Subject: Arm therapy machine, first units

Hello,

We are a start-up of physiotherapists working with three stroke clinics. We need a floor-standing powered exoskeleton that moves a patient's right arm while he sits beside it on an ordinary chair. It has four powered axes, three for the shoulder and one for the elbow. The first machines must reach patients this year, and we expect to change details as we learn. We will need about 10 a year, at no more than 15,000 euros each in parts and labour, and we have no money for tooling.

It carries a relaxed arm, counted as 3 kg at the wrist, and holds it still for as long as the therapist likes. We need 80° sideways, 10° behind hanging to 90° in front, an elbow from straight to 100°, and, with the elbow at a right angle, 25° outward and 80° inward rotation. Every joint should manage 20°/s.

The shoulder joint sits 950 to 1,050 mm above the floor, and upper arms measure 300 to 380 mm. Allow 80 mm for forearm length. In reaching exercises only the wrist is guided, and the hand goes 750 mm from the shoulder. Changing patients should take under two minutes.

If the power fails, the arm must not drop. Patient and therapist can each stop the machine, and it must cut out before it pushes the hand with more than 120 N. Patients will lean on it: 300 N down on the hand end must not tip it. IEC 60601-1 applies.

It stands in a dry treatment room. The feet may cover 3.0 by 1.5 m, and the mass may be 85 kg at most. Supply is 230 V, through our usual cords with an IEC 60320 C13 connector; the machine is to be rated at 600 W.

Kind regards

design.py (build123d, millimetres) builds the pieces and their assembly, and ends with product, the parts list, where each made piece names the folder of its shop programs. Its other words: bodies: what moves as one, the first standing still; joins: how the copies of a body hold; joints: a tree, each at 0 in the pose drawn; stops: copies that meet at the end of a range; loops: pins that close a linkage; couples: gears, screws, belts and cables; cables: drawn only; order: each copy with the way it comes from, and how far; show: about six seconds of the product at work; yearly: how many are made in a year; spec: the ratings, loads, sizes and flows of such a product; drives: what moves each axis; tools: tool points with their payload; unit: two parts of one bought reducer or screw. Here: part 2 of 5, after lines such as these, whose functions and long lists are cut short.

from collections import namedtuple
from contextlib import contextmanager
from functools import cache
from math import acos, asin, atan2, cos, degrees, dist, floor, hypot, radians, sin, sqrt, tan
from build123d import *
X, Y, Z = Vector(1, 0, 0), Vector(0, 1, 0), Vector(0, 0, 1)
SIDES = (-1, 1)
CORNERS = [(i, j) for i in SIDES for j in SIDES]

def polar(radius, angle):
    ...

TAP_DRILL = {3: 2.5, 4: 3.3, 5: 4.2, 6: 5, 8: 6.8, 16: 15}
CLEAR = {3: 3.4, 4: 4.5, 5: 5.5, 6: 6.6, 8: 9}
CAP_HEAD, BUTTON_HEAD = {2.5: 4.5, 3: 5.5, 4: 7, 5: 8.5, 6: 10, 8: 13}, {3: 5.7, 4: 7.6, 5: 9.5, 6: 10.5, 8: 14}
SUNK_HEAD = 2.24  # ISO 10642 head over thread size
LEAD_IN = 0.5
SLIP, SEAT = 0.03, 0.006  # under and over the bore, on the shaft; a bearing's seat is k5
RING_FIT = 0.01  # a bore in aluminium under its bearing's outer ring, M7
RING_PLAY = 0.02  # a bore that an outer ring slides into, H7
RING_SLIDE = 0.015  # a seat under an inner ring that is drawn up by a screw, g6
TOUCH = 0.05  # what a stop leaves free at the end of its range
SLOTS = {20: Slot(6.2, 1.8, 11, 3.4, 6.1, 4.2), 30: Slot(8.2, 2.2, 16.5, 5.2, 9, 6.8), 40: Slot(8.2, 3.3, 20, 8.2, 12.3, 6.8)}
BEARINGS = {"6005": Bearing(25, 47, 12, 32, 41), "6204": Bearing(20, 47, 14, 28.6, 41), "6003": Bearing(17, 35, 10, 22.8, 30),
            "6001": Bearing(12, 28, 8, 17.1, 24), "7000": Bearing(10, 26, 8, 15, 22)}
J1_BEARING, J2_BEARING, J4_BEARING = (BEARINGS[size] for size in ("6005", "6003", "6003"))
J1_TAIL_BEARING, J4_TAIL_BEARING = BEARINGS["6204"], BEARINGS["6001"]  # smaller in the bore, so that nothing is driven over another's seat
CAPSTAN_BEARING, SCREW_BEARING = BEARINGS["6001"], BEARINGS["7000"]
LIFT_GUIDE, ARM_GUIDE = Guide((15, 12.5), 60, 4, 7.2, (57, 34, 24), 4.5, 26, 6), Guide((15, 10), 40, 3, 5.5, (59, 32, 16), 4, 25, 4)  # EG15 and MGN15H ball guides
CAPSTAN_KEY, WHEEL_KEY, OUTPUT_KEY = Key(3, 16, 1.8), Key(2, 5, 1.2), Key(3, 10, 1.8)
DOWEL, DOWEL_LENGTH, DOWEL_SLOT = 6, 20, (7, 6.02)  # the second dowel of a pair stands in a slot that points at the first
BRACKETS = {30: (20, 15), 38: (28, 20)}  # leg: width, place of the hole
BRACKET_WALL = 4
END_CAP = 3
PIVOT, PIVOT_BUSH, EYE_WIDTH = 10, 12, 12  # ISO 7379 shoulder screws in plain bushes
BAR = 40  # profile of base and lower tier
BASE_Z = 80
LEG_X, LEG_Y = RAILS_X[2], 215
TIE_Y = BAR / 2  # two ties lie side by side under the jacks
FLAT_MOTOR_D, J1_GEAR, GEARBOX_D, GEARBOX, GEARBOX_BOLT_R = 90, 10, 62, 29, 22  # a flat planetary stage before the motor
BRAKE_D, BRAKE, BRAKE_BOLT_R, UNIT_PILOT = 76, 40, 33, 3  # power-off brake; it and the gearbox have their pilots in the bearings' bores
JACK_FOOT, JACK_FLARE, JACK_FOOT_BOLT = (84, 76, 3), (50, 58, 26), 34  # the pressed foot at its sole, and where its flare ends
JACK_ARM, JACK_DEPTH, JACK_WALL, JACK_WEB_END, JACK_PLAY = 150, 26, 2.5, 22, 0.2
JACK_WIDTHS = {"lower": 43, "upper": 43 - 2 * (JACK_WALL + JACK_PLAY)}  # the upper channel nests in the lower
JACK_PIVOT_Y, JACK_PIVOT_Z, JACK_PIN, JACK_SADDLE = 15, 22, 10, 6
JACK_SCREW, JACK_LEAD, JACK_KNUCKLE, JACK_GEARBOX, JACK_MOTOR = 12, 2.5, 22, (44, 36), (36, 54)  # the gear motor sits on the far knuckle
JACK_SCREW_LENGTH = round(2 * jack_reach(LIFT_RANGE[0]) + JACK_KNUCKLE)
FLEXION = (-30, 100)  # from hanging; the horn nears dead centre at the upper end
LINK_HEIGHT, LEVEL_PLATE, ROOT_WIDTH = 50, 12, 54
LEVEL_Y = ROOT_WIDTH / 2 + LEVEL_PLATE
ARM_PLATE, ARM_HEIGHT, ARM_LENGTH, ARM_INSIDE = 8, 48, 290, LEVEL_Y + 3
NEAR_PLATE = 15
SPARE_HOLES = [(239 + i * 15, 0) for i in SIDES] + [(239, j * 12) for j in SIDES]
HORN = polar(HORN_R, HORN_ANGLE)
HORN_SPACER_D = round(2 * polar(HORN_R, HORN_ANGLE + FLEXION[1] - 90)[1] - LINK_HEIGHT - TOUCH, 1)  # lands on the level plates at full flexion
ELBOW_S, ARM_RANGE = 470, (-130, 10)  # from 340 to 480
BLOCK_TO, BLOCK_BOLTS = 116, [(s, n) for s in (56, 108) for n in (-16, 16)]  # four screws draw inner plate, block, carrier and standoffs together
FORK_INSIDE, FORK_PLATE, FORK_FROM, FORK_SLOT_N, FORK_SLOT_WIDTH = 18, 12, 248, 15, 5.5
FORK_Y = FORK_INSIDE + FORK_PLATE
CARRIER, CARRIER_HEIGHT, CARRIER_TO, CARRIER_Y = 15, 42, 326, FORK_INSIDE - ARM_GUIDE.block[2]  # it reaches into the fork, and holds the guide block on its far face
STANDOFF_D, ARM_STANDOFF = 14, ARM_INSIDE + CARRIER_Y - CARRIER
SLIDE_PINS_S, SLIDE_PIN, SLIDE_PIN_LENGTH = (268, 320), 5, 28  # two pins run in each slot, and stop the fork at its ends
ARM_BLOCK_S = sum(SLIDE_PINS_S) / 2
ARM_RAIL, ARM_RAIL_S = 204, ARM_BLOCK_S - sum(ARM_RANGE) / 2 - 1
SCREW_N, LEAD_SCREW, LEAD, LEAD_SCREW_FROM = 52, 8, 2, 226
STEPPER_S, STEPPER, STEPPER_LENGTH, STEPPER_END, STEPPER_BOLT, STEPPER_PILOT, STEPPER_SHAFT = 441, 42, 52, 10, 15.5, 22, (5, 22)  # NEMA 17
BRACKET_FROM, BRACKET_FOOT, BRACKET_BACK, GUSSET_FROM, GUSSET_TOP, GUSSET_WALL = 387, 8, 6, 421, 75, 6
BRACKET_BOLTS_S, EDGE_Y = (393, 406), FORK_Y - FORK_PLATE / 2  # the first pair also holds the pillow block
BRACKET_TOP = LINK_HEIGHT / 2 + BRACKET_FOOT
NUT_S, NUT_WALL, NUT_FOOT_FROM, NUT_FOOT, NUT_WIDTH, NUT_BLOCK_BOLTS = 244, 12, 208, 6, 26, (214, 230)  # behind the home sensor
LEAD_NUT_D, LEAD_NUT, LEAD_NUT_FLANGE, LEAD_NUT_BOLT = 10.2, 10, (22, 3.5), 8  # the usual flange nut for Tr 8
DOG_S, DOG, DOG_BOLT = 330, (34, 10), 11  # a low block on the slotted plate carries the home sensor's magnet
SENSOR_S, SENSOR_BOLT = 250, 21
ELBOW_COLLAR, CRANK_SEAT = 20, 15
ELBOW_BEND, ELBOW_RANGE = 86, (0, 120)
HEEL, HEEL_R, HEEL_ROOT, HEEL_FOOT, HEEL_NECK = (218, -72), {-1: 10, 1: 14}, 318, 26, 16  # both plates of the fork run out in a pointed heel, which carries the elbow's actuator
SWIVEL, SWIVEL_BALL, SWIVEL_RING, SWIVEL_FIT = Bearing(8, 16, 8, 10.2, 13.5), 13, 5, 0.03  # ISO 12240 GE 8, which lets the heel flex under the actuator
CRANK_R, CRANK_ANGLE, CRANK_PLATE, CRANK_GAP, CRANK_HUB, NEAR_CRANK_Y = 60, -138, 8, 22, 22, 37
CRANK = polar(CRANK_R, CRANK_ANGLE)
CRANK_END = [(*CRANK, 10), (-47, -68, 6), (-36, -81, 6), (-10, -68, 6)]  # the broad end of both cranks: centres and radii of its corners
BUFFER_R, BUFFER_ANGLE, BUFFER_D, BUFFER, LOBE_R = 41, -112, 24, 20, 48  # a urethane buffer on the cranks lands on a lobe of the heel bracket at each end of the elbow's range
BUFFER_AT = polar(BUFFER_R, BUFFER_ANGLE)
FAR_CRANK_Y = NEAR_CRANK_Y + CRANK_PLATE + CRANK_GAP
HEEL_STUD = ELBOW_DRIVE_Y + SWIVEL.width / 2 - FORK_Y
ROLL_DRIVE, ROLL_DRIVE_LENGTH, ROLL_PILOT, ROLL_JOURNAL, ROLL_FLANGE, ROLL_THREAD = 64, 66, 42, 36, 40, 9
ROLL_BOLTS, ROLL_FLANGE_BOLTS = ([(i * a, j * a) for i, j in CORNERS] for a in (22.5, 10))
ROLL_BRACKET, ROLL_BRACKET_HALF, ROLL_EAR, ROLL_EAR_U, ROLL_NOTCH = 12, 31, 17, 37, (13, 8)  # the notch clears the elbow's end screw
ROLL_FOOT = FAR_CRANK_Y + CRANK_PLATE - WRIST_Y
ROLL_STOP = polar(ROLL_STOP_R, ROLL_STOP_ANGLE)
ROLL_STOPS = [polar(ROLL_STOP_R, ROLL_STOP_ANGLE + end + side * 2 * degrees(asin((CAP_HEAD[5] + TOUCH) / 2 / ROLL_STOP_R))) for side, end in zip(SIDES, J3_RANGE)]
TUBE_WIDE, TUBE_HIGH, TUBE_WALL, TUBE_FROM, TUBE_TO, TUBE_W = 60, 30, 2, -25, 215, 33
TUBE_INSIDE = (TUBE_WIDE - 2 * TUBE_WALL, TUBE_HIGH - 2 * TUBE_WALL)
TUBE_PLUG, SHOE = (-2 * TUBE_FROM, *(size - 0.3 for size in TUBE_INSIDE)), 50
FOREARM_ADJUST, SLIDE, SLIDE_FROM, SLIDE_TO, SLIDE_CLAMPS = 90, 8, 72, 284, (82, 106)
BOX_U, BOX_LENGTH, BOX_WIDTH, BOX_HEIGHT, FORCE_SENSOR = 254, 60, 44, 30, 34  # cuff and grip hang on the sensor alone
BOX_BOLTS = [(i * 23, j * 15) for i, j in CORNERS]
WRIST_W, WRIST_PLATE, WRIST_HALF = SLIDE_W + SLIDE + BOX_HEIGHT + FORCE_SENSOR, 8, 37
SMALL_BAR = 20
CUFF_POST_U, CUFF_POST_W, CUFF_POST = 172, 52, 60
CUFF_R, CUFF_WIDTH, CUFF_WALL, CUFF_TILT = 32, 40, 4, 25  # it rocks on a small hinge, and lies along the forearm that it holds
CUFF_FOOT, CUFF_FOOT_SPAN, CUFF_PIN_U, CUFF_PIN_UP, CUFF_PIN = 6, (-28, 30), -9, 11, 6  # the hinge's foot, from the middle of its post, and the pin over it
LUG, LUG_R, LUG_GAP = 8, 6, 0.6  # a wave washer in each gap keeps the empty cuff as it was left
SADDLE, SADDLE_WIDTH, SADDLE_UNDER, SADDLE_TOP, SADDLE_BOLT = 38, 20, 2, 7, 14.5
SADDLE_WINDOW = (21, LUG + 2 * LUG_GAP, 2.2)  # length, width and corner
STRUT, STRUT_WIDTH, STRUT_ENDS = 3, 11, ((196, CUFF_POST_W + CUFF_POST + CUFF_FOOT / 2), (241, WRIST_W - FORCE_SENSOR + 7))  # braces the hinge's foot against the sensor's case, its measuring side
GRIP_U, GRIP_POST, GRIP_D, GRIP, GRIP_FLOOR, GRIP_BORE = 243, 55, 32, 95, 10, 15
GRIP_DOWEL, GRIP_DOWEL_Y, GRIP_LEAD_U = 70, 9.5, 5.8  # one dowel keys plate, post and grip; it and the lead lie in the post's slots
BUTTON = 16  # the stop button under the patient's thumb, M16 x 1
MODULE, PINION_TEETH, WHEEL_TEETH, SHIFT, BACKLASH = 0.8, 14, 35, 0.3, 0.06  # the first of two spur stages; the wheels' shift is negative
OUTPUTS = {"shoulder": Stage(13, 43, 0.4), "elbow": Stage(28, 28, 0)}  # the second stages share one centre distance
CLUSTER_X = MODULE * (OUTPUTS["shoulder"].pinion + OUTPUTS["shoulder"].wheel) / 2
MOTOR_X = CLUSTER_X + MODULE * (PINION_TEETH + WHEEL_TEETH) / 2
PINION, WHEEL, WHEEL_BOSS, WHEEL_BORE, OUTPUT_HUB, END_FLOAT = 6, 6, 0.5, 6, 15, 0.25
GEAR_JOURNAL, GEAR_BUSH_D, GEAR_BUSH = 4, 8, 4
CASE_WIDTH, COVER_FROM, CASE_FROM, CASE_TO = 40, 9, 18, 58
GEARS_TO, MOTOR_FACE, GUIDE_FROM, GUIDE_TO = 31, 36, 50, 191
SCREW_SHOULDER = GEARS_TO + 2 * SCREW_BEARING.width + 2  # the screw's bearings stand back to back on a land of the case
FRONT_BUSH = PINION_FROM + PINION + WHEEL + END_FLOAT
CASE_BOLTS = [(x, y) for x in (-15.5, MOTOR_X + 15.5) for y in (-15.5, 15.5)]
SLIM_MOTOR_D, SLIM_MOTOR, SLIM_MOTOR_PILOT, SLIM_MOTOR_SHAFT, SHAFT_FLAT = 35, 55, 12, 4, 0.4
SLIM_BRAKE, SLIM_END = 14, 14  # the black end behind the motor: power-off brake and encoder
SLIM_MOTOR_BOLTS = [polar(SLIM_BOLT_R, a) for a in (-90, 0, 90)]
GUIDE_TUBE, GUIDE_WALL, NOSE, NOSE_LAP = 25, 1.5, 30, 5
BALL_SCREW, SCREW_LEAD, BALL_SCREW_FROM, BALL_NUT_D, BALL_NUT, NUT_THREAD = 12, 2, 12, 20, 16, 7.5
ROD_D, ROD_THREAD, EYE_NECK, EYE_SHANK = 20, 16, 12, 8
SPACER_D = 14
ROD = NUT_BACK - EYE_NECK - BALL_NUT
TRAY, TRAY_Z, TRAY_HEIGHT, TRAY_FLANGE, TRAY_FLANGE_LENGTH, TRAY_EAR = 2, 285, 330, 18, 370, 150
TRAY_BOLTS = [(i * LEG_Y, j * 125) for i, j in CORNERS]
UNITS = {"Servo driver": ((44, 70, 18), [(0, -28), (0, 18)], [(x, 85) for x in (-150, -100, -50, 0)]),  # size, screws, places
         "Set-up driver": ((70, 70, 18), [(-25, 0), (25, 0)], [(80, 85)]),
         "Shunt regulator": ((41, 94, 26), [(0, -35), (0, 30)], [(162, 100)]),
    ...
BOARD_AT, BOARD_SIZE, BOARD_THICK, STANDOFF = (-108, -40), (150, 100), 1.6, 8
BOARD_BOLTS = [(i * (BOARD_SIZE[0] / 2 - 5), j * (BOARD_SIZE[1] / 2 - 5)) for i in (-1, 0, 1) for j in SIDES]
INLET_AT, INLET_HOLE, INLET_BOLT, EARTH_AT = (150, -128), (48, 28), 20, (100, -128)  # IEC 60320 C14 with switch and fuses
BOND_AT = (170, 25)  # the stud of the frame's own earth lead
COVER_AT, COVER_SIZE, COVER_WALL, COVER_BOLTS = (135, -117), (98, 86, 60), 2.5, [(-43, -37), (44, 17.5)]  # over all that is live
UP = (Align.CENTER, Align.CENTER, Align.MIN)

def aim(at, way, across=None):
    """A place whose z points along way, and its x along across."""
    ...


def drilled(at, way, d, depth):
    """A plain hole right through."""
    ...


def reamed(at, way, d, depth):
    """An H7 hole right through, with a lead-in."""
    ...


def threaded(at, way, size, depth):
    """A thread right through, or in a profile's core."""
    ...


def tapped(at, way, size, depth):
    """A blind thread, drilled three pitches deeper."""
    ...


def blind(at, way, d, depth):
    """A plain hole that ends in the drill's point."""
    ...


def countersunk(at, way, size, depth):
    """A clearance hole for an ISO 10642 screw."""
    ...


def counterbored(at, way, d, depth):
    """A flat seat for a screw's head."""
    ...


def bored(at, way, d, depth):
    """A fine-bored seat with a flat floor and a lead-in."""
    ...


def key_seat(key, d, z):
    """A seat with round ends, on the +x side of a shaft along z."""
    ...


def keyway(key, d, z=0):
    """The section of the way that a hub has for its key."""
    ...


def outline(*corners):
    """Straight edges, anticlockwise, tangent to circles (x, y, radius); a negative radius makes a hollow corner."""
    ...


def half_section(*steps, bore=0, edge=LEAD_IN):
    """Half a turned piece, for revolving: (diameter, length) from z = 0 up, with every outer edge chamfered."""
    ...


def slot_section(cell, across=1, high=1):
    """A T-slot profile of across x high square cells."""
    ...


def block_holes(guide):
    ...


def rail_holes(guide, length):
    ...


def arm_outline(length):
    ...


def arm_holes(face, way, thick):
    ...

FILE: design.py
def make_upper_arm_plate():
    with BuildPart() as plate:
        extrude(arm_outline(ARM_LENGTH), NEAR_PLATE)
        arm_holes(NEAR_PLATE, -Z, NEAR_PLATE)
        for s, n in BLOCK_BOLTS:
            countersunk((s, n, NEAR_PLATE), -Z, 5, NEAR_PLATE)
        counterbored((*HORN, NEAR_PLATE), -Z, 17, NEAR_PLATE - ARM_PLATE)
        for s, n in SPARE_HOLES:
            drilled((s, n, NEAR_PLATE), -Z, 4.5, NEAR_PLATE)
        for i in SIDES:
            tapped((SENSOR_S + i * SENSOR_BOLT, ARM_HEIGHT / 2, ARM_PLATE / 2), -Y, 3, 6)
    return plate.part


def make_inner_arm_plate():
    with BuildPart() as plate:
        extrude(arm_outline(BLOCK_TO), ARM_PLATE)
        arm_holes(0, Z, ARM_PLATE)
        for s, n in BLOCK_BOLTS:
            drilled((s, n, 0), Z, CLEAR[5], ARM_PLATE)
    return plate.part


def pivot_spacer(length):
    with BuildPart() as spacer:
        revolve(half_section((SPACER_D, length - 0.1), bore=PIVOT + 0.1, edge=0.3), Axis.Z)
    return spacer.part


def make_anchor_spacer():
    return pivot_spacer(LEVEL_Y - EYE_WIDTH / 2)


def make_horn_spacer():
    """Its body is the stop of flexion; its neck clears the shoulder of the rod eye."""
    neck = (EYE_D - EYE_WIDTH) / 2 + 1
    with BuildPart() as spacer:
        revolve(half_section((SPACER_D, neck - 0.1), (HORN_SPACER_D, ARM_INSIDE - EYE_WIDTH / 2 - neck), bore=PIVOT + 0.1, edge=0.3), Axis.Z)
    return spacer.part


def make_long_crank_spacer():
    return pivot_spacer(CRANK_GAP)


def make_short_crank_spacer():
    return pivot_spacer((CRANK_GAP - EYE_WIDTH) / 2)


# ================================================================ upper arm and its length drive
def make_arm_block():
    """Its lower back corner lands under the level plate at full extension."""
    half, thick = ARM_HEIGHT / 2, ARM_INSIDE - CARRIER_Y
    corner = (LINK_HEIGHT / 2 + TOUCH + 3 - (3 - half) * sin(radians(-FLEXION[0]))) / cos(radians(FLEXION[0]))
    with BuildPart() as block:
        extrude(outline((corner, 3 - half, 3), (BLOCK_TO - 3, 3 - half, 3), (BLOCK_TO - 3, half - 3, 3), (corner, half - 3, 3)), thick)
        for s, n in BLOCK_BOLTS:
            drilled((s, n, thick), -Z, CLEAR[5], thick)
    return block.part


def make_arm_standoff():
    with BuildPart() as standoff:
        revolve(half_section((STANDOFF_D, ARM_STANDOFF)), Axis.Z)
        threaded((0, 0, ARM_STANDOFF), -Z, 5, ARM_STANDOFF)
    return standoff.part


SLIDE_PINS = [(s, j * FORK_SLOT_N) for s in SLIDE_PINS_S for j in SIDES]


def make_slide_carrier():
    half, start = CARRIER_HEIGHT / 2, BLOCK_BOLTS[0][0] - 8
    with BuildPart() as carrier:
        extrude(outline((start + 2, 2 - half, 2), (CARRIER_TO - 4, 4 - half, 4), (CARRIER_TO - 4, half - 4, 4), (start + 2, half - 2, 2)), CARRIER)
        for s, n in BLOCK_BOLTS:
            drilled((s, n, CARRIER), -Z, CLEAR[5], CARRIER)
        for s, n in block_holes(ARM_GUIDE):
            drilled((ARM_BLOCK_S + s, n, CARRIER), -Z, CLEAR[3], CARRIER)
        for s, n in SLIDE_PINS:
            reamed((s, n, CARRIER), -Z, SLIDE_PIN, CARRIER)
        for s in NUT_BLOCK_BOLTS:
            tapped((s, half, CARRIER / 2), -Y, 5, 12)
    return carrier.part


def make_nut_block():
    under, front, top = CARRIER_HEIGHT / 2, NUT_S + NUT_WALL, SCREW_N + LEAD_NUT_FLANGE[0] / 2
    foot, middle = under + NUT_FOOT, NUT_WIDTH / 2
    with BuildPart() as block:
        extrude(outline((NUT_FOOT_FROM + 1, under + 1, 1), (front - 1, under + 1, 1), (front - 2, top - 2, 2), (NUT_S + 1, top - 1, 1), (NUT_S - 6, foot + 6, -6), (NUT_FOOT_FROM + 1, foot - 1, 1)), NUT_WIDTH)
        for s in NUT_BLOCK_BOLTS:
            drilled((s, foot, middle + CARRIER / 2 - CARRIER_Y), -Y, CLEAR[5], NUT_FOOT)
        drilled((front, SCREW_N, middle), -X, LEAD_NUT_D + 0.3, NUT_WALL)  # the nut finds its place on the screw before it is tightened
        for j in SIDES:
            threaded((front, SCREW_N, middle + j * LEAD_NUT_BOLT), -X, 3, NUT_WALL)
    return block.part


STEPPER_BOLTS = [(i * STEPPER_BOLT, j * STEPPER_BOLT) for i, j in CORNERS]
BRACKET_ROOM = (30, 2 * (FORK_Y - GUSSET_WALL), 5.5)  # between the gussets: length, width and corner


def make_motor_bracket():
    """An angle with a gusset at each side. Its foot ties both plates of the fork together."""
    under, back = LINK_HEIGHT / 2, STEPPER_S - BRACKET_BACK
    with BuildPart() as bracket:
        extrude(outline((BRACKET_FROM + 1, under + 1, 1), (STEPPER_S - 1, under + 1, 1), (STEPPER_S - 2, GUSSET_TOP - 2, 2), (back, GUSSET_TOP - 2, 2),
                        (GUSSET_FROM - 7, BRACKET_TOP + 9, -9), (BRACKET_FROM + 1, BRACKET_TOP - 1, 1)), 2 * FORK_Y)
        with BuildSketch(Plane(origin=(back - BRACKET_ROOM[0] / 2, BRACKET_TOP, FORK_Y), x_dir=X, z_dir=Y)):
            RectangleRounded(*BRACKET_ROOM)
        extrude(amount=GUSSET_TOP, mode=Mode.SUBTRACT)
        bored((STEPPER_S, SCREW_N, FORK_Y), -X, STEPPER_PILOT, BRACKET_BACK)
        for n, y in STEPPER_BOLTS:
            drilled((STEPPER_S, SCREW_N + n, FORK_Y + y), -X, CLEAR[3], BRACKET_BACK)
        for s in BRACKET_BOLTS_S:
            for j in SIDES:
                drilled((s, under, FORK_Y + j * EDGE_Y), Y, CLEAR[4], BRACKET_FOOT)
    return bracket.part


def make_sensor_dog():
    with BuildPart() as dog:
        with BuildSketch():
            RectangleRounded(DOG[0], FORK_PLATE, 2)
        extrude(amount=DOG[1])
        for i in SIDES:
            drilled((i * DOG_BOLT, 0, DOG[1]), -Z, CLEAR[4], DOG[1])
    return dog.part


# ================================================================ elbow
FORK_SLOT = SLIDE_PINS_S[1] - SLIDE_PINS_S[0] + ARM_RANGE[1] - ARM_RANGE[0] + SLIDE_PIN + 2 * TOUCH
FORK_SLOTS = [((sum(SLIDE_PINS_S) - sum(ARM_RANGE)) / 2 - ELBOW_S, j * FORK_SLOT_N) for j in SIDES]
HEEL_AT = (HEEL[0] - ELBOW_S, HEEL[1])


def fork_back(side):
    """The corners of a fork plate's back and heel, from its top edge round to its bottom edge."""
    back, half = FORK_FROM - ELBOW_S, LINK_HEIGHT / 2
    return (back + 2, half - 2, 2), (back - 12, 4 - half, -12), (*HEEL_AT, HEEL_R[side]), (HEEL_ROOT - ELBOW_S + 4, -half - 15, -15)


def make_slotted_plate():
    half, land = LINK_HEIGHT / 2, LINK_HEIGHT / 2 - FORK_SLOT_N - FORK_SLOT_WIDTH / 2
    with BuildPart() as plate:
        with BuildSketch():
            add(outline((0, 0, half), *fork_back(-1)))
            with Locations(*FORK_SLOTS):
                SlotOverall(FORK_SLOT, FORK_SLOT_WIDTH, mode=Mode.SUBTRACT)
            Circle(J4_TAIL_BEARING.shoulder / 2, mode=Mode.SUBTRACT)
        extrude(amount=FORK_PLATE)
        bored((0, 0, FORK_PLATE), -Z, J4_TAIL_BEARING.outside - RING_FIT, J4_TAIL_BEARING.width)
        drilled((*HEEL_AT, FORK_PLATE), -Z, CLEAR[8], FORK_PLATE)
        for s in (*BRACKET_BOLTS_S, DOG_S - DOG_BOLT, DOG_S + DOG_BOLT):
            threaded((s - ELBOW_S, half, FORK_PLATE / 2), -Y, 4, land)
    return plate.part


def make_heel_spacer():
    with BuildPart() as spacer:
        revolve(half_section((2 * HEEL_R[-1] - 1, 2 * FORK_INSIDE - 0.1), bore=CLEAR[8]), Axis.Z)
    return spacer.part


def lobe(end, side):
    """The tip and the root of the radial face on which the buffer lands at this end of the elbow's range."""
    angle = BUFFER_ANGLE + end + side * degrees(asin((BUFFER_D / 2 + TOUCH) / BUFFER_R))
    tip, root = (Vector(along, side * r).rotate(Axis.Z, angle) for along, r in ((LOBE_R - 5, 5), (LINK_HEIGHT / 2 + 6, -6)))
    return (tip.X, tip.Y, 5), (root.X, root.Y, -6)


def make_heel_bracket():
    """The fork's far plate, with the guide's rail on its inner face and the elbow's two stops at its nose."""
    half = LINK_HEIGHT / 2
    (low_tip, low_root), (high_tip, high_root) = (lobe(end, side) for end, side in zip(ELBOW_RANGE, SIDES))
    with BuildPart() as bracket:
        with BuildSketch():
            add(outline(*fork_back(1), (-58, -half - 20, -20), low_tip, low_root, (0, 0, half), high_root, high_tip, (15, half + 30, -30)))
            Circle(J4_BEARING.shoulder / 2, mode=Mode.SUBTRACT)
        extrude(amount=FORK_PLATE)
        bored((0, 0, 0), Z, J4_BEARING.outside - RING_FIT, J4_BEARING.width)
        drilled((*HEEL_AT, 0), Z, CLEAR[8], FORK_PLATE)
        for s in rail_holes(ARM_GUIDE, ARM_RAIL):
            tapped((ARM_RAIL_S + s - ELBOW_S, 0, FORK_PLATE), -Z, ARM_GUIDE.screw, 7.5)
        for s in BRACKET_BOLTS_S:
            tapped((s - ELBOW_S, half, FORK_PLATE / 2), -Y, 4, 8.5)
    return bracket.part


def make_heel_stud():
    steps = (HEEL_FOOT, 3), (HEEL_NECK, HEEL_STUD - SWIVEL.width - 5), (SWIVEL.ring, 2), (SWIVEL.bore - RING_SLIDE, SWIVEL.width - 0.3)
    with BuildPart() as stud:
        revolve(half_section(*steps, edge=0.3), Axis.Z)
        tapped((0, 0, 0), Z, 8, 12)
        tapped((0, 0, HEEL_STUD - 0.3), -Z, 4, 8)
    return stud.part


ELBOW_SEATS_Y = (J4_TAIL_BEARING.width - FORK_Y, FORK_Y - J4_BEARING.width)  # the floors of both bearing seats


def make_elbow_shaft():
    """Stepped up from the near end, so that each bearing meets only its own seat. The outer crank rides on its collar."""
    ends = (0.5 - FORK_Y, ELBOW_SEATS_Y[0], ELBOW_SEATS_Y[1] - 1, FORK_Y, FAR_CRANK_Y, FAR_CRANK_Y + CRANK_PLATE - 0.5)
    sizes = (J4_TAIL_BEARING.bore + SEAT, J4_BEARING.bore - 1, J4_BEARING.bore + SEAT, ELBOW_COLLAR - SLIP, CRANK_SEAT - SLIP)
    with BuildPart() as shaft:
        revolve(half_section(*[(d, b - a) for d, a, b in zip(sizes, ends, ends[1:])], edge=0.3), Axis.Z)
        tapped((0, 0, 0), Z, 5, 13)
        tapped((0, 0, ends[-1] - ends[0]), -Z, 8, 16)
    return shaft.part


def make_outer_crank():
    with BuildPart() as crank:
        extrude(outline((0, 0, CRANK_HUB), *CRANK_END), CRANK_PLATE)
        reamed((0, 0, CRANK_PLATE), -Z, ELBOW_COLLAR, CRANK_PLATE)
        reamed((*BUFFER_AT, CRANK_PLATE), -Z, PIVOT, CRANK_PLATE)
        threaded((*CRANK, CRANK_PLATE), -Z, 8, CRANK_PLATE)
    return crank.part


def make_forearm_crank():
    ears = [(i * ROLL_EAR_U, ROLL_BRACKET / 2) for i in (1, -1)]
    with BuildPart() as crank:
        extrude(outline(*[(u, w, 8) for u, w in ears], *CRANK_END), CRANK_PLATE)
        reamed((0, 0, CRANK_PLATE), -Z, CRANK_SEAT, CRANK_PLATE)
        reamed((*CRANK, CRANK_PLATE), -Z, PIVOT, CRANK_PLATE)
        threaded((*BUFFER_AT, CRANK_PLATE), -Z, 8, CRANK_PLATE)
        for u, w in ears:
            threaded((u, w, CRANK_PLATE), -Z, 6, CRANK_PLATE)
    return crank.part

def make_rotation_bracket():
    (notch, deep), edge, half = ROLL_NOTCH, ROLL_EAR_U + 7, ROLL_BRACKET_HALF
    side = [(notch - 2, ROLL_FOOT + deep - 2, -2), (notch + 1, ROLL_FOOT + 1, 1), (edge - 1, ROLL_FOOT + 1, 1), (edge - 1, ROLL_FOOT + ROLL_EAR - 1, 1),
            (half + 0.8, ROLL_FOOT + ROLL_EAR + 0.8, -0.8), (half - 6, half - 6, 6)]
    with BuildPart() as bracket:
        extrude(outline(*side, *[(-x, y, r) for x, y, r in side[::-1]]), ROLL_BRACKET)
        bored((0, 0, ROLL_BRACKET), -Z, ROLL_PILOT, ROLL_BRACKET)
        for x, y in ROLL_BOLTS:
            countersunk((x, y, ROLL_BRACKET), -Z, 4, ROLL_BRACKET)
        for x, y in ROLL_STOPS:
            threaded((x, y, ROLL_BRACKET), -Z, 5, ROLL_BRACKET)
        for i in SIDES:
            drilled((i * ROLL_EAR_U, ROLL_FOOT, ROLL_BRACKET / 2), Y, CLEAR[6], ROLL_EAR)
    return bracket.part


# ================================================================ forearm and wrist
TUBE_SLOT = SLIDE_CLAMPS[1] + FOREARM_ADJUST - SLIDE_CLAMPS[0] - 0.5
TUBE_SLOT_AT = (sum(SLIDE_CLAMPS) + FOREARM_ADJUST) / 2 - TUBE_FROM


def make_forearm_tube():
    with BuildPart() as tube:
        with BuildSketch():
            RectangleRounded(TUBE_HIGH, TUBE_WIDE, TUBE_WALL)
            Rectangle(*TUBE_INSIDE[::-1], mode=Mode.SUBTRACT)
        extrude(amount=TUBE_TO - TUBE_FROM)
        with BuildSketch(Plane(origin=(-TUBE_HIGH / 2, 0, TUBE_SLOT_AT), x_dir=Z, z_dir=X)):
            SlotCenterToCenter(TUBE_SLOT, CLEAR[6])
        extrude(amount=TUBE_WALL, mode=Mode.SUBTRACT)
        for u, y in (*ROLL_FLANGE_BOLTS, ROLL_STOP):
            drilled((-TUBE_HIGH / 2, -y, u - TUBE_FROM), X, CLEAR[5], TUBE_WALL)
        for u, y in ROLL_FLANGE_BOLTS:  # the screws' heads pass, and bear on the plug
            drilled((TUBE_HIGH / 2, -y, u - TUBE_FROM), -X, CAP_HEAD[5] + 1, TUBE_WALL)
        drilled((0, TUBE_WIDE / 2, TUBE_TO - TUBE_FROM - 15), -Y, 4.5, TUBE_WALL)
    return tube.part


def make_tube_plug():
    """Clamps the tube on the rotation drive's flange, and keeps its end square under twist."""
    high = TUBE_PLUG[2]
    with BuildPart() as plug:
        Box(*TUBE_PLUG, align=UP)
        drilled((0, 0, high), -Z, 16, high)  # lightening
        for u, y in ROLL_FLANGE_BOLTS:
            drilled((u, y, high), -Z, CLEAR[5], high)
        tapped((*ROLL_STOP, 0), Z, 5, 12)
    return plug.part


def make_forearm_slide():
    with BuildPart() as slide:
        with BuildSketch():
            RectangleRounded(SLIDE_TO - SLIDE_FROM, TUBE_INSIDE[0] - 0.6, 5, align=(Align.MIN, Align.CENTER))
            with Locations(((SLIDE_CLAMPS[1] + BOX_U - BOX_LENGTH / 2) / 2 - SLIDE_FROM, 0)):  # lightening
                SlotOverall(96, 30, mode=Mode.SUBTRACT)
        extrude(amount=SLIDE)
        for u in SLIDE_CLAMPS:
            threaded((u - SLIDE_FROM, 0, 0), Z, 6, SLIDE)
        for u, y in BOX_BOLTS:
            drilled((BOX_U + u - SLIDE_FROM, y, 0), Z, CLEAR[5], SLIDE)
    return slide.part


def make_slide_shoe():
    """Fills the tube above the slide, so that the tube's walls carry the hand's moment, and not the clamp screws."""
    with BuildPart() as shoe:
        with BuildSketch():
            RectangleRounded(SHOE, TUBE_INSIDE[0] - 0.8, 5, align=(Align.MIN, Align.CENTER))
            with Locations((SHOE / 2, 0)):
                RectangleRounded(SHOE - 10, TUBE_INSIDE[0] - 20, 3, mode=Mode.SUBTRACT)
        extrude(amount=TUBE_INSIDE[1] - SLIDE - 0.4)
    return shoe.part


PLUG, PLUG_W = (26, 16), 15  # the wrist box's panel plug and its height in the box


def make_wrist_box():
    with BuildPart() as box:
        with BuildSketch():
            RectangleRounded(BOX_LENGTH, BOX_WIDTH, 4)
            RectangleRounded(BOX_LENGTH - 6, BOX_WIDTH - 6, 2, mode=Mode.SUBTRACT)
            with Locations(*BOX_BOLTS):
                Circle(5.5)
                Circle(CLEAR[5] / 2, mode=Mode.SUBTRACT)
        extrude(amount=BOX_HEIGHT)
        with Locations((0, -BOX_WIDTH / 2, PLUG_W)):
            Box(PLUG[0], 8, PLUG[1], mode=Mode.SUBTRACT)
        drilled((BOX_LENGTH / 2, 0, BOX_HEIGHT - 8), -X, 5, 3)  # the grip's lead
    return box.part


WRIST_FROM = CUFF_POST_U + SMALL_BAR / 2


def make_wrist_plate():
    length, half, neck = BOX_U + BOX_LENGTH / 2 - WRIST_FROM, WRIST_HALF, BOX_WIDTH / 2 - 1  # the strut passes its neck
    with BuildPart() as plate:
        extrude(outline((1, 1 - neck, 1), (43, -neck - 5, -5), (56, 5 - half, 5), (length - 5, 5 - half, 5), (length - 18, half - 18, 18), (30, half - 20, 20), (1, neck - 1, 1)), WRIST_PLATE)
        countersunk((GRIP_U - WRIST_FROM, 0, 0), Z, 5, WRIST_PLATE)
        reamed((GRIP_U - WRIST_FROM, GRIP_DOWEL_Y, WRIST_PLATE), -Z, DOWEL, WRIST_PLATE)
        for u, y in BOX_BOLTS:
            countersunk((BOX_U + u - WRIST_FROM, y, WRIST_PLATE), -Z, 5, WRIST_PLATE)
        for j in SIDES:
            tapped((0, j * SMALL_BAR / 2, WRIST_PLATE / 2), X, 4, 13.5)
    return plate.part


CUFF_SEAT, CUFF_BOLT_W = 6.6, WRIST_W + WRIST_PLATE / 2


def make_cuff_post():
    with BuildPart() as post:
        extrude(slot_section(SMALL_BAR, 1, 2), CUFF_POST)
        for j in SIDES:
            threaded((0, j * SMALL_BAR / 2, CUFF_POST), -Z, 5, 12)
            at = (-SMALL_BAR / 2, j * SMALL_BAR / 2, CUFF_BOLT_W - CUFF_POST_W)
            counterbored(at, X, 8, CUFF_SEAT)
            drilled(at, X, CLEAR[4], SMALL_BAR)
    return post.part


def make_grip_post():
    with BuildPart() as post:
        extrude(slot_section(SMALL_BAR), GRIP_POST)
        threaded((0, 0, 0), Z, 5, 14)
        threaded((0, 0, GRIP_POST), -Z, 5, 14)
    return post.part


def make_grip():
    with BuildPart() as grip:
        revolve(half_section((GRIP_D, GRIP), edge=2), Axis.Z)
        counterbored((0, 0, GRIP), -Z, GRIP_BORE, GRIP - GRIP_FLOOR)
        threaded((0, 0, GRIP), -Z, BUTTON, BUTTON + 2)
        drilled((0, 0, 0), Z, CLEAR[5], GRIP_FLOOR)
        drilled((GRIP_LEAD_U, 0, 0), Z, 3, GRIP_FLOOR)  # the stop button's lead leaves below the hand
        blind((0, GRIP_DOWEL_Y, 0), Z, DOWEL + 0.1, GRIP_DOWEL - GRIP_POST - WRIST_PLATE + 0.2)
    return grip.part


def make_cuff_shell():
    outer = CUFF_R + CUFF_WALL
    with BuildPart() as shell:
        with BuildSketch(Plane.YZ):
            Circle(outer)
            Rectangle(2 * outer, 2 * outer, align=(Align.CENTER, Align.MAX), mode=Mode.INTERSECT)
            with Locations((0, -outer)):  # a flat for the saddle
                Rectangle(SADDLE_WIDTH, CUFF_WALL, align=(Align.CENTER, Align.MIN))
            Circle(CUFF_R, mode=Mode.SUBTRACT)
        extrude(amount=CUFF_WIDTH / 2, both=True)
        for i in SIDES:
            counterbored((i * SADDLE_BOLT, 0, 1 - CUFF_R), -Z, SUNK_HEAD * 3, 1.3)
            countersunk((i * SADDLE_BOLT, 0, -CUFF_R - 0.3), -Z, 3, CUFF_WALL)
    return shell.part


def make_cuff_foot():
    """The fixed half of the cuff's hinge: a plate with one lug."""
    (back, front), pin = CUFF_FOOT_SPAN, CUFF_FOOT + CUFF_PIN_UP
    with BuildPart() as foot:
        with Locations((back, 0, 0)):
            Box(front - back, BOX_WIDTH, CUFF_FOOT, align=(Align.MIN, Align.CENTER, Align.MIN))
        with Locations((CUFF_PIN_U, 0, 0)):
            Box(2 * LUG_R, LUG, pin + LUG_R, align=UP)
        chamfer(foot.edges().group_by(Axis.Z)[-1].filter_by(Axis.Y), LUG_R / 2)
        reamed((CUFF_PIN_U, LUG / 2, pin), -Y, CUFF_PIN, LUG)
        for j in SIDES:
            countersunk((0, j * SMALL_BAR / 2, CUFF_FOOT), -Z, 5, CUFF_FOOT)
        tapped((STRUT_ENDS[0][0] - CUFF_POST_U, -BOX_WIDTH / 2, CUFF_FOOT / 2), Y, 3, 8)
    return foot.part


def make_cuff_saddle():
    """The hinge's moving half; the lug stands in its window."""
    side = [(LUG_R + 5.5, SADDLE_UNDER - 4.5, -4.5), (SADDLE / 2 - 1, SADDLE_UNDER + 1, 1), (SADDLE / 2 - 1, SADDLE_TOP - 1, 1)]
    with BuildPart() as saddle:
        extrude(outline((0, 0, LUG_R), *side, *[(-x, y, r) for x, y, r in side[::-1]]), SADDLE_WIDTH)
        with BuildSketch(Plane(origin=(0, 0, SADDLE_WIDTH / 2), x_dir=X, z_dir=Y)):
            RectangleRounded(*SADDLE_WINDOW)
        extrude(amount=SADDLE_TOP, both=True, mode=Mode.SUBTRACT)
        reamed((0, 0, SADDLE_WIDTH), -Z, CUFF_PIN, SADDLE_WIDTH)
        for i in SIDES:
            threaded((i * SADDLE_BOLT, SADDLE_TOP, SADDLE_WIDTH / 2), -Y, 3, SADDLE_TOP - SADDLE_UNDER)
    return saddle.part


def make_wrist_strut():
    with BuildPart() as strut:
        extrude(outline(*[(u, w, STRUT_WIDTH / 2) for u, w in STRUT_ENDS]), STRUT)
        for u, w in STRUT_ENDS:
            drilled((u, w, STRUT), -Z, CLEAR[3], STRUT)
    return strut.part


# ================================================================ actuators
def case_outline():
    with BuildSketch() as face:
        with Locations((MOTOR_X / 2, 0)):
            RectangleRounded(MOTOR_X + CASE_WIDTH, CASE_WIDTH, 5)
    return face.sketch


TUBE_SET_SCREW = (GUIDE_FROM + CASE_TO) / 2
GEAR_ROOM, TUBE_SEAT, TUBE_SEAT_R = CASE_WIDTH - 3.5, GUIDE_TUBE + 0.2, 3.1
LUGS = {"shoulder": (22, EYE_WIDTH, 10), "elbow": (SWIVEL.width, 28, 13)}  # along x, along y, and behind the pin


def make_actuator_case():
    with BuildPart() as case:
        extrude(Pos(0, 0, CASE_FROM) * case_outline(), MOTOR_FACE - CASE_FROM)
        with BuildSketch(Plane.XY.offset(MOTOR_FACE)):
            RectangleRounded(CASE_WIDTH, CASE_WIDTH, 5)
        extrude(amount=CASE_TO - MOTOR_FACE)
        with BuildSketch(Plane.XY.offset(CASE_FROM)):
            with Locations((MOTOR_X / 2, 0)):
                SlotCenterToCenter(MOTOR_X, GEAR_ROOM)
        extrude(amount=GEARS_TO - CASE_FROM, mode=Mode.SUBTRACT)
        with BuildSketch(Plane.XY.offset(GUIDE_FROM)):
            RectangleRounded(TUBE_SEAT, TUBE_SEAT, TUBE_SEAT_R)
        extrude(amount=CASE_TO - GUIDE_FROM, mode=Mode.SUBTRACT)
        drilled((0, 0, GEARS_TO), Z, SCREW_BEARING.shoulder, GUIDE_FROM - GEARS_TO)
        bored((0, 0, GEARS_TO), Z, SCREW_BEARING.outside - RING_FIT, SCREW_BEARING.width)
        bored((0, 0, CASE_TO), -Z, SCREW_BEARING.outside + RING_PLAY, CASE_TO - SCREW_SHOULDER + SCREW_BEARING.width)
        bored((CLUSTER_X, 0, GEARS_TO), Z, GEAR_BUSH_D, FRONT_BUSH + GEAR_BUSH - GEARS_TO)
        bored((MOTOR_X, 0, GEARS_TO), Z, SLIM_MOTOR_PILOT, MOTOR_FACE - GEARS_TO)
        for x, y in SLIM_MOTOR_BOLTS:
            drilled((MOTOR_X + x, y, GEARS_TO), Z, 2.9, MOTOR_FACE - GEARS_TO)
        for x, y in CASE_BOLTS:
            tapped((x, y, CASE_FROM), Z, 3, 10)
        for j in SIDES:
            threaded((0, j * CASE_WIDTH / 2, TUBE_SET_SCREW), -j * Y, 4, (CASE_WIDTH - GUIDE_TUBE) / 2)
    return case.part


def actuator_cover(name):
    """The rear cover with its lug; it comes off, to grease the gears."""
    *section, behind = LUGS[name]
    with BuildPart() as cover:
        extrude(Pos(0, 0, COVER_FROM) * case_outline(), CASE_FROM - COVER_FROM)
        with BuildSketch(Plane.XY.offset(COVER_FROM)):
            RectangleRounded(*section, 2)
        extrude(amount=-COVER_FROM - behind)
        counterbored((0, 0, CASE_FROM), -Z, 20, CASE_FROM - BALL_SCREW_FROM + 0.5)  # clears the screw's nut
        bored((CLUSTER_X, 0, CASE_FROM), -Z, GEAR_BUSH_D, GEAR_BUSH)
        counterbored((MOTOR_X, 0, CASE_FROM), -Z, 8, 4)  # clears the motor's shaft
        for x, y in CASE_BOLTS:
            drilled((x, y, CASE_FROM), -Z, CLEAR[3], CASE_FROM - COVER_FROM)
    return cover.part


def make_shoulder_actuator_cover():
    blank = actuator_cover("shoulder")
    with BuildPart() as cover:
        add(blank)
        reamed(Y * EYE_WIDTH / 2, -Y, PIVOT_BUSH, EYE_WIDTH)
    return cover.part


def make_elbow_actuator_cover():
    blank, face = actuator_cover("elbow"), -X * SWIVEL.width / 2
    with BuildPart() as cover:
        add(blank)
        drilled(face, X, SWIVEL.shoulder, SWIVEL.width)
        bored(face, X, SWIVEL.outside - SWIVEL_FIT, (SWIVEL.width + SWIVEL_RING) / 2)
    return cover.part


def gear_radii(teeth, shift):
    """At the root and at the tip."""
    return MODULE * (teeth / 2 + shift - 1.25), MODULE * (teeth / 2 + shift + 1)


def gear_section(teeth, shift, z=0):
    """Involute teeth of 20 degrees, one of which points along x."""
    (root, tip), pressure = gear_radii(teeth, shift), radians(20)
    base = MODULE * teeth / 2 * cos(pressure)
    involute = lambda angle: degrees(tan(angle) - angle)
    half = 90 / teeth + degrees((2 * shift * tan(pressure) - BACKLASH / 2 / MODULE) / teeth) + involute(pressure)
    radii = [max(root, base) + (tip - max(root, base)) * (k / 4) ** 2 for k in range(5)]
    flanks = [[polar(r, side * (half - involute(acos(base / r)))) for r in radii] for side in SIDES]
    feet = [polar(root - 0.5, side * half) for side in SIDES]
    with BuildSketch() as tooth:
        with BuildLine():
            for flank in flanks:
                Spline(*flank)
            ThreePointArc(flanks[0][-1], (tip, 0), flanks[1][-1])
            Polyline(flanks[0][0], *feet, flanks[1][0])
        make_face()
    with BuildSketch(Plane.XY.offset(z)) as gear:
        Circle(root)
        with PolarLocations(0, teeth):
            add(tooth.sketch)
    return gear.sketch


MOTOR_FLAT = SLIM_MOTOR_SHAFT / 2 - SHAFT_FLAT + SLIP


def make_motor_pinion():
    with BuildPart() as pinion:
        extrude(gear_section(PINION_TEETH, SHIFT), PINION)
        with BuildSketch():  # the bore has the shaft's flat
            Circle((SLIM_MOTOR_SHAFT + SLIP) / 2)
            with Locations((MOTOR_FLAT, 0)):
                Rectangle(SLIM_MOTOR_SHAFT, SLIM_MOTOR_SHAFT, align=(Align.MIN, Align.CENTER), mode=Mode.SUBTRACT)
        extrude(amount=PINION, mode=Mode.SUBTRACT)
    return pinion.part


def pinion_shaft(teeth, shift):
    journal, root = (GEAR_JOURNAL - SLIP, GEAR_BUSH - 0.5), gear_radii(teeth, shift)[0]
    with BuildPart() as shaft:
        revolve(Pos(0, 0, -journal[1]) * half_section(journal, (2 * root - 1, PINION), (WHEEL_BORE - SLIP, WHEEL), journal, edge=0.2), Axis.Z)
        extrude(gear_section(teeth, shift), PINION)
        extrude(key_seat(WHEEL_KEY, WHEEL_BORE, PINION + WHEEL / 2), WHEEL_KEY.width, mode=Mode.SUBTRACT)
    return shaft.part


def make_shoulder_pinion_shaft():
    return pinion_shaft(OUTPUTS["shoulder"].pinion, OUTPUTS["shoulder"].shift)


def make_elbow_pinion_shaft():
    return pinion_shaft(OUTPUTS["elbow"].pinion, OUTPUTS["elbow"].shift)


def make_gear_wheel():
    with BuildPart() as wheel:
        Cylinder(WHEEL_BORE - 0.5, WHEEL_BOSS, align=UP)
        extrude(gear_section(WHEEL_TEETH, -SHIFT, WHEEL_BOSS), WHEEL - WHEEL_BOSS)
        Hole(WHEEL_BORE / 2)
        extrude(keyway(WHEEL_KEY, WHEEL_BORE), WHEEL, mode=Mode.SUBTRACT)
    return wheel.part


def output_wheel(teeth, shift):
    """The nut behind it draws its hub against the screw's bearings, until they run without play."""
    with BuildPart() as wheel:
        Cylinder(OUTPUT_HUB / 2, GEARS_TO - CASE_FROM, align=UP)
        extrude(gear_section(teeth, -shift, WHEEL_BOSS), WHEEL - WHEEL_BOSS)
        Hole(SCREW_BEARING.bore / 2)
        extrude(keyway(OUTPUT_KEY, SCREW_BEARING.bore), GEARS_TO - CASE_FROM, mode=Mode.SUBTRACT)
    return wheel.part


def make_shoulder_output_wheel():
    return output_wheel(OUTPUTS["shoulder"].wheel, OUTPUTS["shoulder"].shift)


def make_elbow_output_wheel():
    return output_wheel(OUTPUTS["elbow"].wheel, OUTPUTS["elbow"].shift)


def make_actuator_tube():
    with BuildPart() as tube:
        with BuildSketch():
            RectangleRounded(GUIDE_TUBE, GUIDE_TUBE, 3)
            RectangleRounded(GUIDE_TUBE - 2 * GUIDE_WALL, GUIDE_TUBE - 2 * GUIDE_WALL, 3 - GUIDE_WALL, mode=Mode.SUBTRACT)
        extrude(amount=GUIDE_TO - GUIDE_FROM)
    return tube.part


def make_actuator_nose():
    with BuildPart() as nose:
        with BuildSketch():
            RectangleRounded(NOSE, NOSE, 5)
        extrude(amount=NOSE_LAP, both=True)
        chamfer(nose.edges().group_by(Axis.Z)[-1], 1.5)
        with BuildSketch():
            RectangleRounded(GUIDE_TUBE + 0.3, GUIDE_TUBE + 0.3, 3)
        extrude(amount=-NOSE_LAP, mode=Mode.SUBTRACT)
        reamed((0, 0, 0), Z, ROD_D + 0.3, NOSE_LAP)
    return nose.part


def make_piston():
    """Guides the ball nut in the tube, and keeps it from turning."""
    side = GUIDE_TUBE - 2 * GUIDE_WALL - 0.3
    with BuildPart() as piston:
        with BuildSketch():
            RectangleRounded(side, side, 2)
        extrude(amount=BALL_NUT - 0.5)
        reamed((0, 0, 0), Z, BALL_NUT_D + 0.1, BALL_NUT - 0.5)
    return piston.part


def make_push_rod():
    with BuildPart() as rod:
        revolve(half_section((ROD_D, ROD), edge=0.3), Axis.Z)
        Hole(TAP_DRILL[ROD_THREAD] / 2)
        for z, way in ((0, Z), (ROD, -Z)):
            counterbored((0, 0, z), way, ROD_THREAD + 0.2, 2)  # clears the run-out of the thread that goes in
            threaded((0, 0, z), way, ROD_THREAD, EYE_SHANK + 2)
    return rod.part


EYE_Z, EYE_D, EYE_FLATS = EYE_SHANK + EYE_NECK, 20, 19


def make_rod_eye():
    with BuildPart() as eye:
        revolve(half_section((ROD_THREAD, EYE_SHANK), (EYE_D, EYE_NECK + 10)), Axis.Z)
        with Locations(*[(0, j * EYE_WIDTH, EYE_Z + 10 - EYE_FLATS) for j in SIDES]):
            Box(2 * ROD_D, EYE_WIDTH, EYE_FLATS, align=UP, mode=Mode.SUBTRACT)
        reamed((0, EYE_WIDTH / 2, EYE_Z), -Y, PIVOT_BUSH, EYE_WIDTH)
    return eye.part


# ================================================================ electrics
def unit_screws(name):
    _, screws, places = UNITS[name]
    return [(x + u, y + v) for x, y in places for u, v in screws]


STANDOFFS = [(BOARD_AT[0] + x, BOARD_AT[1] + y) for x, y in BOARD_BOLTS]
INLET_BOLTS = [(INLET_AT[0], INLET_AT[1] + j * INLET_BOLT) for j in SIDES]
COVER_SCREWS = [(COVER_AT[0] + x, COVER_AT[1] + y) for x, y in COVER_BOLTS]


def make_tray():
    half, bend = TRAY_HEIGHT / 2, 2 * TRAY
    with BuildPart() as tray:
        with BuildSketch(Plane.YZ):
            with Locations((0, TRAY_FLANGE)):
                RectangleRounded(TRAY_HEIGHT, 2 * TRAY_FLANGE, bend)
                RectangleRounded(TRAY_HEIGHT - 2 * TRAY, 2 * (TRAY_FLANGE - TRAY), bend - TRAY, mode=Mode.SUBTRACT)
            Rectangle(2 * TRAY_HEIGHT, TRAY_FLANGE, align=(Align.CENTER, Align.MIN), mode=Mode.INTERSECT)
        extrude(amount=TRAY_FLANGE_LENGTH / 2, both=True)
        with BuildSketch():
            RectangleRounded(2 * LEG_Y + BAR, 2 * TRAY_EAR, 6)
        extrude(amount=TRAY)
        with Locations(INLET_AT):
            Box(*INLET_HOLE, TRAY, align=UP, mode=Mode.SUBTRACT)
        holes = [(TRAY_BOLTS, CLEAR[6]), (STANDOFFS, 4.2), ([EARTH_AT, BOND_AT], 4), (INLET_BOLTS, CLEAR[3]), (COVER_SCREWS, CLEAR[4]), *[(unit_screws(name), CLEAR[4]) for name in UNITS]]
        for places, d in holes:
            with Locations(*places):
                Hole(d / 2)
    return tray.part


def make_mains_cover():  # of flame-retardant powder
    (length, width, high), (size, _, (place,)) = COVER_SIZE, UNITS["Power supply"]
    with BuildPart() as cover:
        with BuildSketch():
            RectangleRounded(length, width, 4)
        extrude(amount=high)
        with BuildSketch():
            RectangleRounded(length - 2 * COVER_WALL, width - 2 * COVER_WALL, 4 - COVER_WALL)
            with Locations(*COVER_BOLTS):
                Circle(5, mode=Mode.SUBTRACT)
        extrude(amount=high - COVER_WALL, mode=Mode.SUBTRACT)
        with Locations(Vector(place) - Vector(COVER_AT)):  # it closes over the power supply's mains terminals
            Box(size[0] + 1, size[1] + 1, size[2] + 0.5, align=UP, mode=Mode.SUBTRACT)
        with Locations(*COVER_BOLTS):  # for heat-set inserts
            Cylinder(2.5, 10, align=UP, mode=Mode.SUBTRACT)
    return cover.part


def make_control_board():
    with BuildPart() as board:
        with BuildSketch():
            Rectangle(*BOARD_SIZE)
            with Locations(*BOARD_BOLTS):
                Circle(1.6, mode=Mode.SUBTRACT)
        extrude(amount=BOARD_THICK)
    return board.part


# ================================================================ bought parts
SCREW_KINDS = {"Cap screw": "ISO4762", "Button screw": "ISO7380", "Countersunk screw": "ISO10642", "Hex bolt": "ISO4017", "Set screw": "ISO4026"}
HEXAGON = {3: (5.5, 2), 4: (7, 3.2), 5: (8, 3.5), 6: (10, 4), 8: (13, 5.3), 10: (16, 6.4)}  # across flats, height


def screw_size(name):
    kind, size = name.rsplit(" M", 1)
    return kind, *(float(v) for v in size.split("x"))


def socket(z, across, depth):
    extrude(Pos(0, 0, z) * Face(Wire.make_polygon([polar(across / 2 / cos(radians(30)), a) for a in range(0, 360, 60)])), -depth, mode=Mode.SUBTRACT)


def make_screw(name):
    kind, d, length = screw_size(name)
    with BuildPart() as screw:
        with Locations((0, 0, -length)):
            Cylinder(d / 2, length, align=UP)
        if kind == "Cap screw":
            Cylinder(CAP_HEAD[d] / 2, d, align=UP)
            socket(d, 0.8 * d, 0.55 * d)
        elif kind == "Button screw":
            Cylinder(BUTTON_HEAD[d] / 2, 0.55 * d, align=UP)
            fillet(screw.edges().group_by(Axis.Z)[-1], 0.45 * d)
            socket(0.55 * d, 0.6 * d, 0.35 * d)
        elif kind == "Countersunk screw":
            Cone(d / 2, SUNK_HEAD * d / 2, (SUNK_HEAD - 1) * d / 2, align=(Align.CENTER, Align.CENTER, Align.MAX))
            socket(0, 0.6 * d, 0.4 * d)
        elif kind == "Hex bolt":
            with BuildSketch():
                RegularPolygon(HEXAGON[d][0] / 2, 6, major_radius=False)
            extrude(amount=HEXAGON[d][1])
        else:
            socket(0, d / 2, d / 2)
    return screw.part


SHOULDER_SCREWS = {10: (8, 13, 16, 7), 6: (5, 9.5, 10, 4.5)}  # ISO 7379: thread, its length, head, its height


def make_shoulder_screw(d, length):
    thread, tail, head, high = SHOULDER_SCREWS[d]
    with BuildPart() as screw:
        revolve(Pos(0, 0, -length - tail) * half_section((thread, tail), (d - 0.04, length + 0.1), (head, high - 0.1), edge=0.3), Axis.Z)
        socket(high, d / 2, high / 2)
    return screw.part


def make_nut(d, high):
    with BuildPart() as nut:
        with BuildSketch():
            RegularPolygon(HEXAGON[d][0] / 2, 6, major_radius=False)
            Circle(d / 2, mode=Mode.SUBTRACT)
        extrude(amount=high)
    return nut.part


def make_round(*steps, bore=0, start=0, edge=0):
    """Any plain round part: rings, washers, pins, bushes, plugs, caps."""
    with BuildPart() as part:
        revolve(Pos(0, 0, start) * half_section(*steps, bore=bore, edge=edge), Axis.Z)
    return part.part


def make_inner_ring(size):
    return make_round((BEARINGS[size].ring, BEARINGS[size].width), bore=BEARINGS[size].bore)


def make_outer_ring(size):
    return make_round((BEARINGS[size].outside, BEARINGS[size].width), bore=BEARINGS[size].ring + 0.6)


def make_corner_bracket(leg):
    width, hole = BRACKETS[leg]
    with BuildPart() as bracket:
        with BuildSketch(Plane.XZ):
            Polygon((0, 0), (leg, 0), (leg, BRACKET_WALL + 1), (BRACKET_WALL + 1, leg), (0, leg), align=None)
        extrude(amount=width / 2, both=True)
        with Locations((BRACKET_WALL, 0, BRACKET_WALL)):
            Box(leg, width - 6, leg, align=(Align.MIN, Align.CENTER, Align.MIN), mode=Mode.SUBTRACT)
        drilled((hole, 0, 0), Z, CLEAR[6], BRACKET_WALL)
        drilled((0, 0, hole), X, CLEAR[6], BRACKET_WALL)
    return bracket.part


NUT_BODY, NUT_NECK = 2.9, 1.8


def make_hammer_nut(size):
    with BuildPart() as nut:
        with BuildSketch():
            Circle(7.9)
            Rectangle(16, 7.9, mode=Mode.INTERSECT)
        extrude(amount=-NUT_BODY)
        Cylinder(3.9, NUT_NECK, align=UP)
        Hole(size / 2)
    return nut.part


def make_slot_block():
    with BuildPart() as block:
        Box(16, 20, 4.6, align=(Align.CENTER, Align.CENTER, Align.MAX))
        Hole(4)
    return block.part


FOOT_HEIGHT, FOOT_STUD = BASE_Z - BAR / 2, 10


def make_levelling_foot():
    with BuildPart() as foot:
        Cylinder(22, 6, align=UP)
        with Locations((0, 0, 6)):
            Cone(22, 8, 10, align=UP)
        Cylinder(4, FOOT_HEIGHT + FOOT_STUD, align=UP)
        with BuildSketch(Plane.XY.offset(FOOT_HEIGHT)):
            RegularPolygon(HEXAGON[8][0] / 2, 6, major_radius=False)
        extrude(amount=-7)
    return foot.part


def make_end_cap(cell, across, high):
    with BuildPart() as cap:
        with BuildSketch():
            RectangleRounded(cell * across, cell * high, cell / 20)
        extrude(amount=END_CAP)
        with GridLocations(cell, cell, across, high):
            Cylinder(SLOTS[cell].core / 2 + 0.03, 5, align=(Align.CENTER, Align.CENTER, Align.MAX))
    return cap.part


def rail_section(guide, play=0.0):
    """Across a ball guide's rail, with a race in each flank."""
    width, high = guide.rail
    with BuildSketch(Plane.YZ) as section:
        Rectangle(width + 2 * play, high + play, align=(Align.CENTER, Align.MIN))
        with Locations(*[(j * width / 2, high - 3) for j in SIDES]):
            Circle(1.5 - play, mode=Mode.SUBTRACT)
    return section.sketch


def make_guide_rail(guide, length):
    with BuildPart() as rail:
        extrude(rail_section(guide), length / 2, both=True)
        for x in rail_holes(guide, length):
            drilled((x, 0, 0), Z, CLEAR[guide.screw], guide.floor)
            counterbored((x, 0, guide.floor), Z, CAP_HEAD[guide.screw] + 0.5, guide.rail[1])
    return rail.part


def make_guide_block(guide):
    length, width, top = guide.block
    with BuildPart() as block:
        with Locations((0, 0, guide.gap)):
            Box(length, width, top - guide.gap, align=UP)
        extrude(rail_section(guide, 0.04), length, both=True, mode=Mode.SUBTRACT)
        for x, y in block_holes(guide):
            threaded((x, y, top), -Z, guide.screw, guide.thread)
    return block.part


JACK_FOOT_BOLTS = [(i * JACK_FOOT_BOLT, j * TIE_Y) for i, j in CORNERS]


def jack_cheeks(width, height):
    """Two cheeks on z = 0, with the rivets on which a pair of arms turns."""
    with BuildSketch(Plane.YZ) as cheek:
        add(outline(*[(j * (JACK_PIVOT_Y + JACK_DEPTH / 2), 1, 1) for j in SIDES], *[(-j * JACK_PIVOT_Y, height, JACK_DEPTH / 2) for j in SIDES]))
    for i in SIDES:
        extrude(Pos(i * (width / 2 + JACK_PLAY), 0, 0) * cheek.sketch, JACK_WALL, i * X)
    with Locations(*[aim((0, j * JACK_PIVOT_Y, height), X) for j in SIDES]):
        Cylinder(JACK_PIN / 2, width + 2 * JACK_WALL + 4)


def make_jack_foot():
    (length, width, sole), (*neck, flare) = JACK_FOOT, JACK_FLARE
    with BuildPart() as foot:
        with BuildSketch() as base:
            RectangleRounded(length, width, 10)
        extrude(amount=sole)
        with BuildSketch(Plane.XY.offset(flare)) as top:
            RectangleRounded(*neck, 3)
        loft([Pos(0, 0, sole) * base.sketch, top.sketch])
        with Locations((0, 0, JACK_PIVOT_Z - JACK_DEPTH / 2 - 1)):
            Box(JACK_WIDTHS["lower"] + 2 * JACK_PLAY, width, flare, align=UP, mode=Mode.SUBTRACT)
        jack_cheeks(JACK_WIDTHS["lower"], JACK_PIVOT_Z)
        for x, y in JACK_FOOT_BOLTS:
            counterbored((x, y, sole), Z, 13, flare)
            drilled((x, y, 0), Z, CLEAR[6], sole)
    return foot.part


def make_jack_saddle():
    width = JACK_WIDTHS["upper"]
    with BuildPart() as saddle:
        Box(width + 2 * (JACK_PLAY + JACK_WALL), 2 * JACK_PIVOT_Y + JACK_DEPTH, JACK_SADDLE + 1, align=UP)
        jack_cheeks(width, JACK_PIVOT_Z)
        for j in SIDES:
            threaded((0, j * JACK_PIVOT_Y, 0), Z, 6, JACK_SADDLE + 1)
    return saddle.part

def make_jack_arm(level):
    """A pressed channel from its pivot along x to the knuckle, with its web on the +y side."""
    width = JACK_WIDTHS[level]
    with BuildPart() as arm:
        with BuildSketch(Plane.YZ.offset(JACK_WEB_END)):
            with Locations((-JACK_DEPTH / 2, 0)):
                RectangleRounded(2 * JACK_DEPTH, width, 2 * JACK_WALL)
                RectangleRounded(2 * (JACK_DEPTH - JACK_WALL), width - 2 * JACK_WALL, JACK_WALL, mode=Mode.SUBTRACT)
            Rectangle(JACK_DEPTH, width, mode=Mode.INTERSECT)
        extrude(amount=JACK_ARM - 2 * JACK_WEB_END)
        with BuildSketch(*[Plane.XY.offset(z) for z in (-width / 2, width / 2 - JACK_WALL)]):
            for x, way in ((0, 1), (JACK_ARM, -1)):
                with Locations((x, 0)):
                    Circle(JACK_DEPTH / 2)
                with Locations((x + way * JACK_WEB_END / 2, -JACK_WALL)):
                    Rectangle(JACK_WEB_END, JACK_DEPTH - 2 * JACK_WALL)
        extrude(amount=JACK_WALL)
        with Locations((0, 0, 0), (JACK_ARM, 0, 0)):
            Cylinder(JACK_PIN / 2 + 0.05, width, mode=Mode.SUBTRACT)
    return arm.part


def jack_knuckle():
    """A trunnion along x, whose stubs pass through both arms; the screw runs along z."""
    with Locations(aim((0, 0, 0), X)):
        Cylinder(JACK_KNUCKLE / 2, JACK_WIDTHS["upper"] - 2 * (JACK_WALL + JACK_PLAY))
        Cylinder(JACK_PIN / 2, JACK_WIDTHS["lower"] + 2 * JACK_PLAY)
    with Locations(*[aim(X * i * (JACK_WIDTHS["lower"] / 2 + JACK_PLAY), i * X) for i in SIDES]):
        Cylinder(JACK_PIN / 2 + 3, JACK_WALL, align=UP)


def make_jack_nut():
    with BuildPart() as nut:
        jack_knuckle()
        Hole(JACK_SCREW / 2 + 0.05)
    return nut.part


JACK_NECK = JACK_DEPTH / 2 + 4  # from the far knuckle to its gearbox
JACK_TAIL = JACK_NECK + JACK_GEARBOX[1] + JACK_MOTOR[1]


def make_jack_drive():
    with BuildPart() as drive:
        jack_knuckle()
        revolve(half_section((JACK_KNUCKLE - 2, JACK_NECK), JACK_GEARBOX, JACK_MOTOR, edge=1), Axis.Z)
        with Locations((0, 0, -JACK_KNUCKLE)):
            Cylinder(JACK_SCREW / 2 + 0.05, JACK_KNUCKLE + JACK_NECK + 4, align=UP, mode=Mode.SUBTRACT)
        with Locations((0, 0, JACK_NECK + 4)):  # the thrust bearing's room
            Cylinder(JACK_SCREW + 0.2, 8.2, align=UP, mode=Mode.SUBTRACT)
    return drive.part


def make_jack_screw():
    return make_round((JACK_SCREW, JACK_SCREW_LENGTH + JACK_NECK + 4.1), (2 * JACK_SCREW, 8), start=-JACK_SCREW_LENGTH, edge=LEAD_IN)


FLAT_STATOR, FLAT_ROTOR, FLAT_SHAFT, HOLLOW_HUB, HOLLOW_HUB_D, MOTOR_END, ARMATURE = 9, 21, 9.5, 26, 18, 8, 22
SOCKET_PAD = 3  # a socket's flat stands this far off a round motor
FLAT_BOX = (24, 52, 22)  # the flat motor's terminal box
Socket = namedtuple("Socket", "plug at out outlet")  # each kind of lead has its own size and coding
FLAT_SOCKETS = [Socket(plug, Vector(FLAT_MOTOR_D / 2 + FLAT_BOX[0] / 2, j * 13, FLAT_STATOR - FLAT_BOX[2] / 2), X, Z) for j, plug in zip(SIDES, ("Motor plug M17", "Encoder plug M8"))]
BRAKE_SOCKET = Socket("Brake plug M8", Vector(BRAKE_D / 2 + 8, 0, BRAKE / 2), X, Z)
STEPPER_SOCKETS = [Socket(plug, Vector(i * 10, -STEPPER / 2, 34), -Y, Z) for i, plug in zip(SIDES, ("Winding plug M12", "Encoder plug M8"))]
ROLL_SOCKETS = [Socket(plug, Vector(0, j * 11, -ROLL_DRIVE_LENGTH), -Z, -X) for j, plug in zip(SIDES, ("Winding plug M12", "Encoder plug M8"))]
SLIM_SOCKETS = [Socket(plug, Vector(0, -SLIM_MOTOR_D / 2 - SOCKET_PAD, z), -Y, -Z) for plug, z in (("Winding plug M12", SLIM_MOTOR - 8), ("Encoder plug M8", SLIM_END / 2))]
SLIM_OUTLETS = {"shoulder": (0, -45), "elbow": (0, 45)}  # both plugs are clocked toward their leads
SLIM_CLOCK = {"shoulder": 0, "elbow": 90}  # the elbow's motor turns its sockets away from the fork
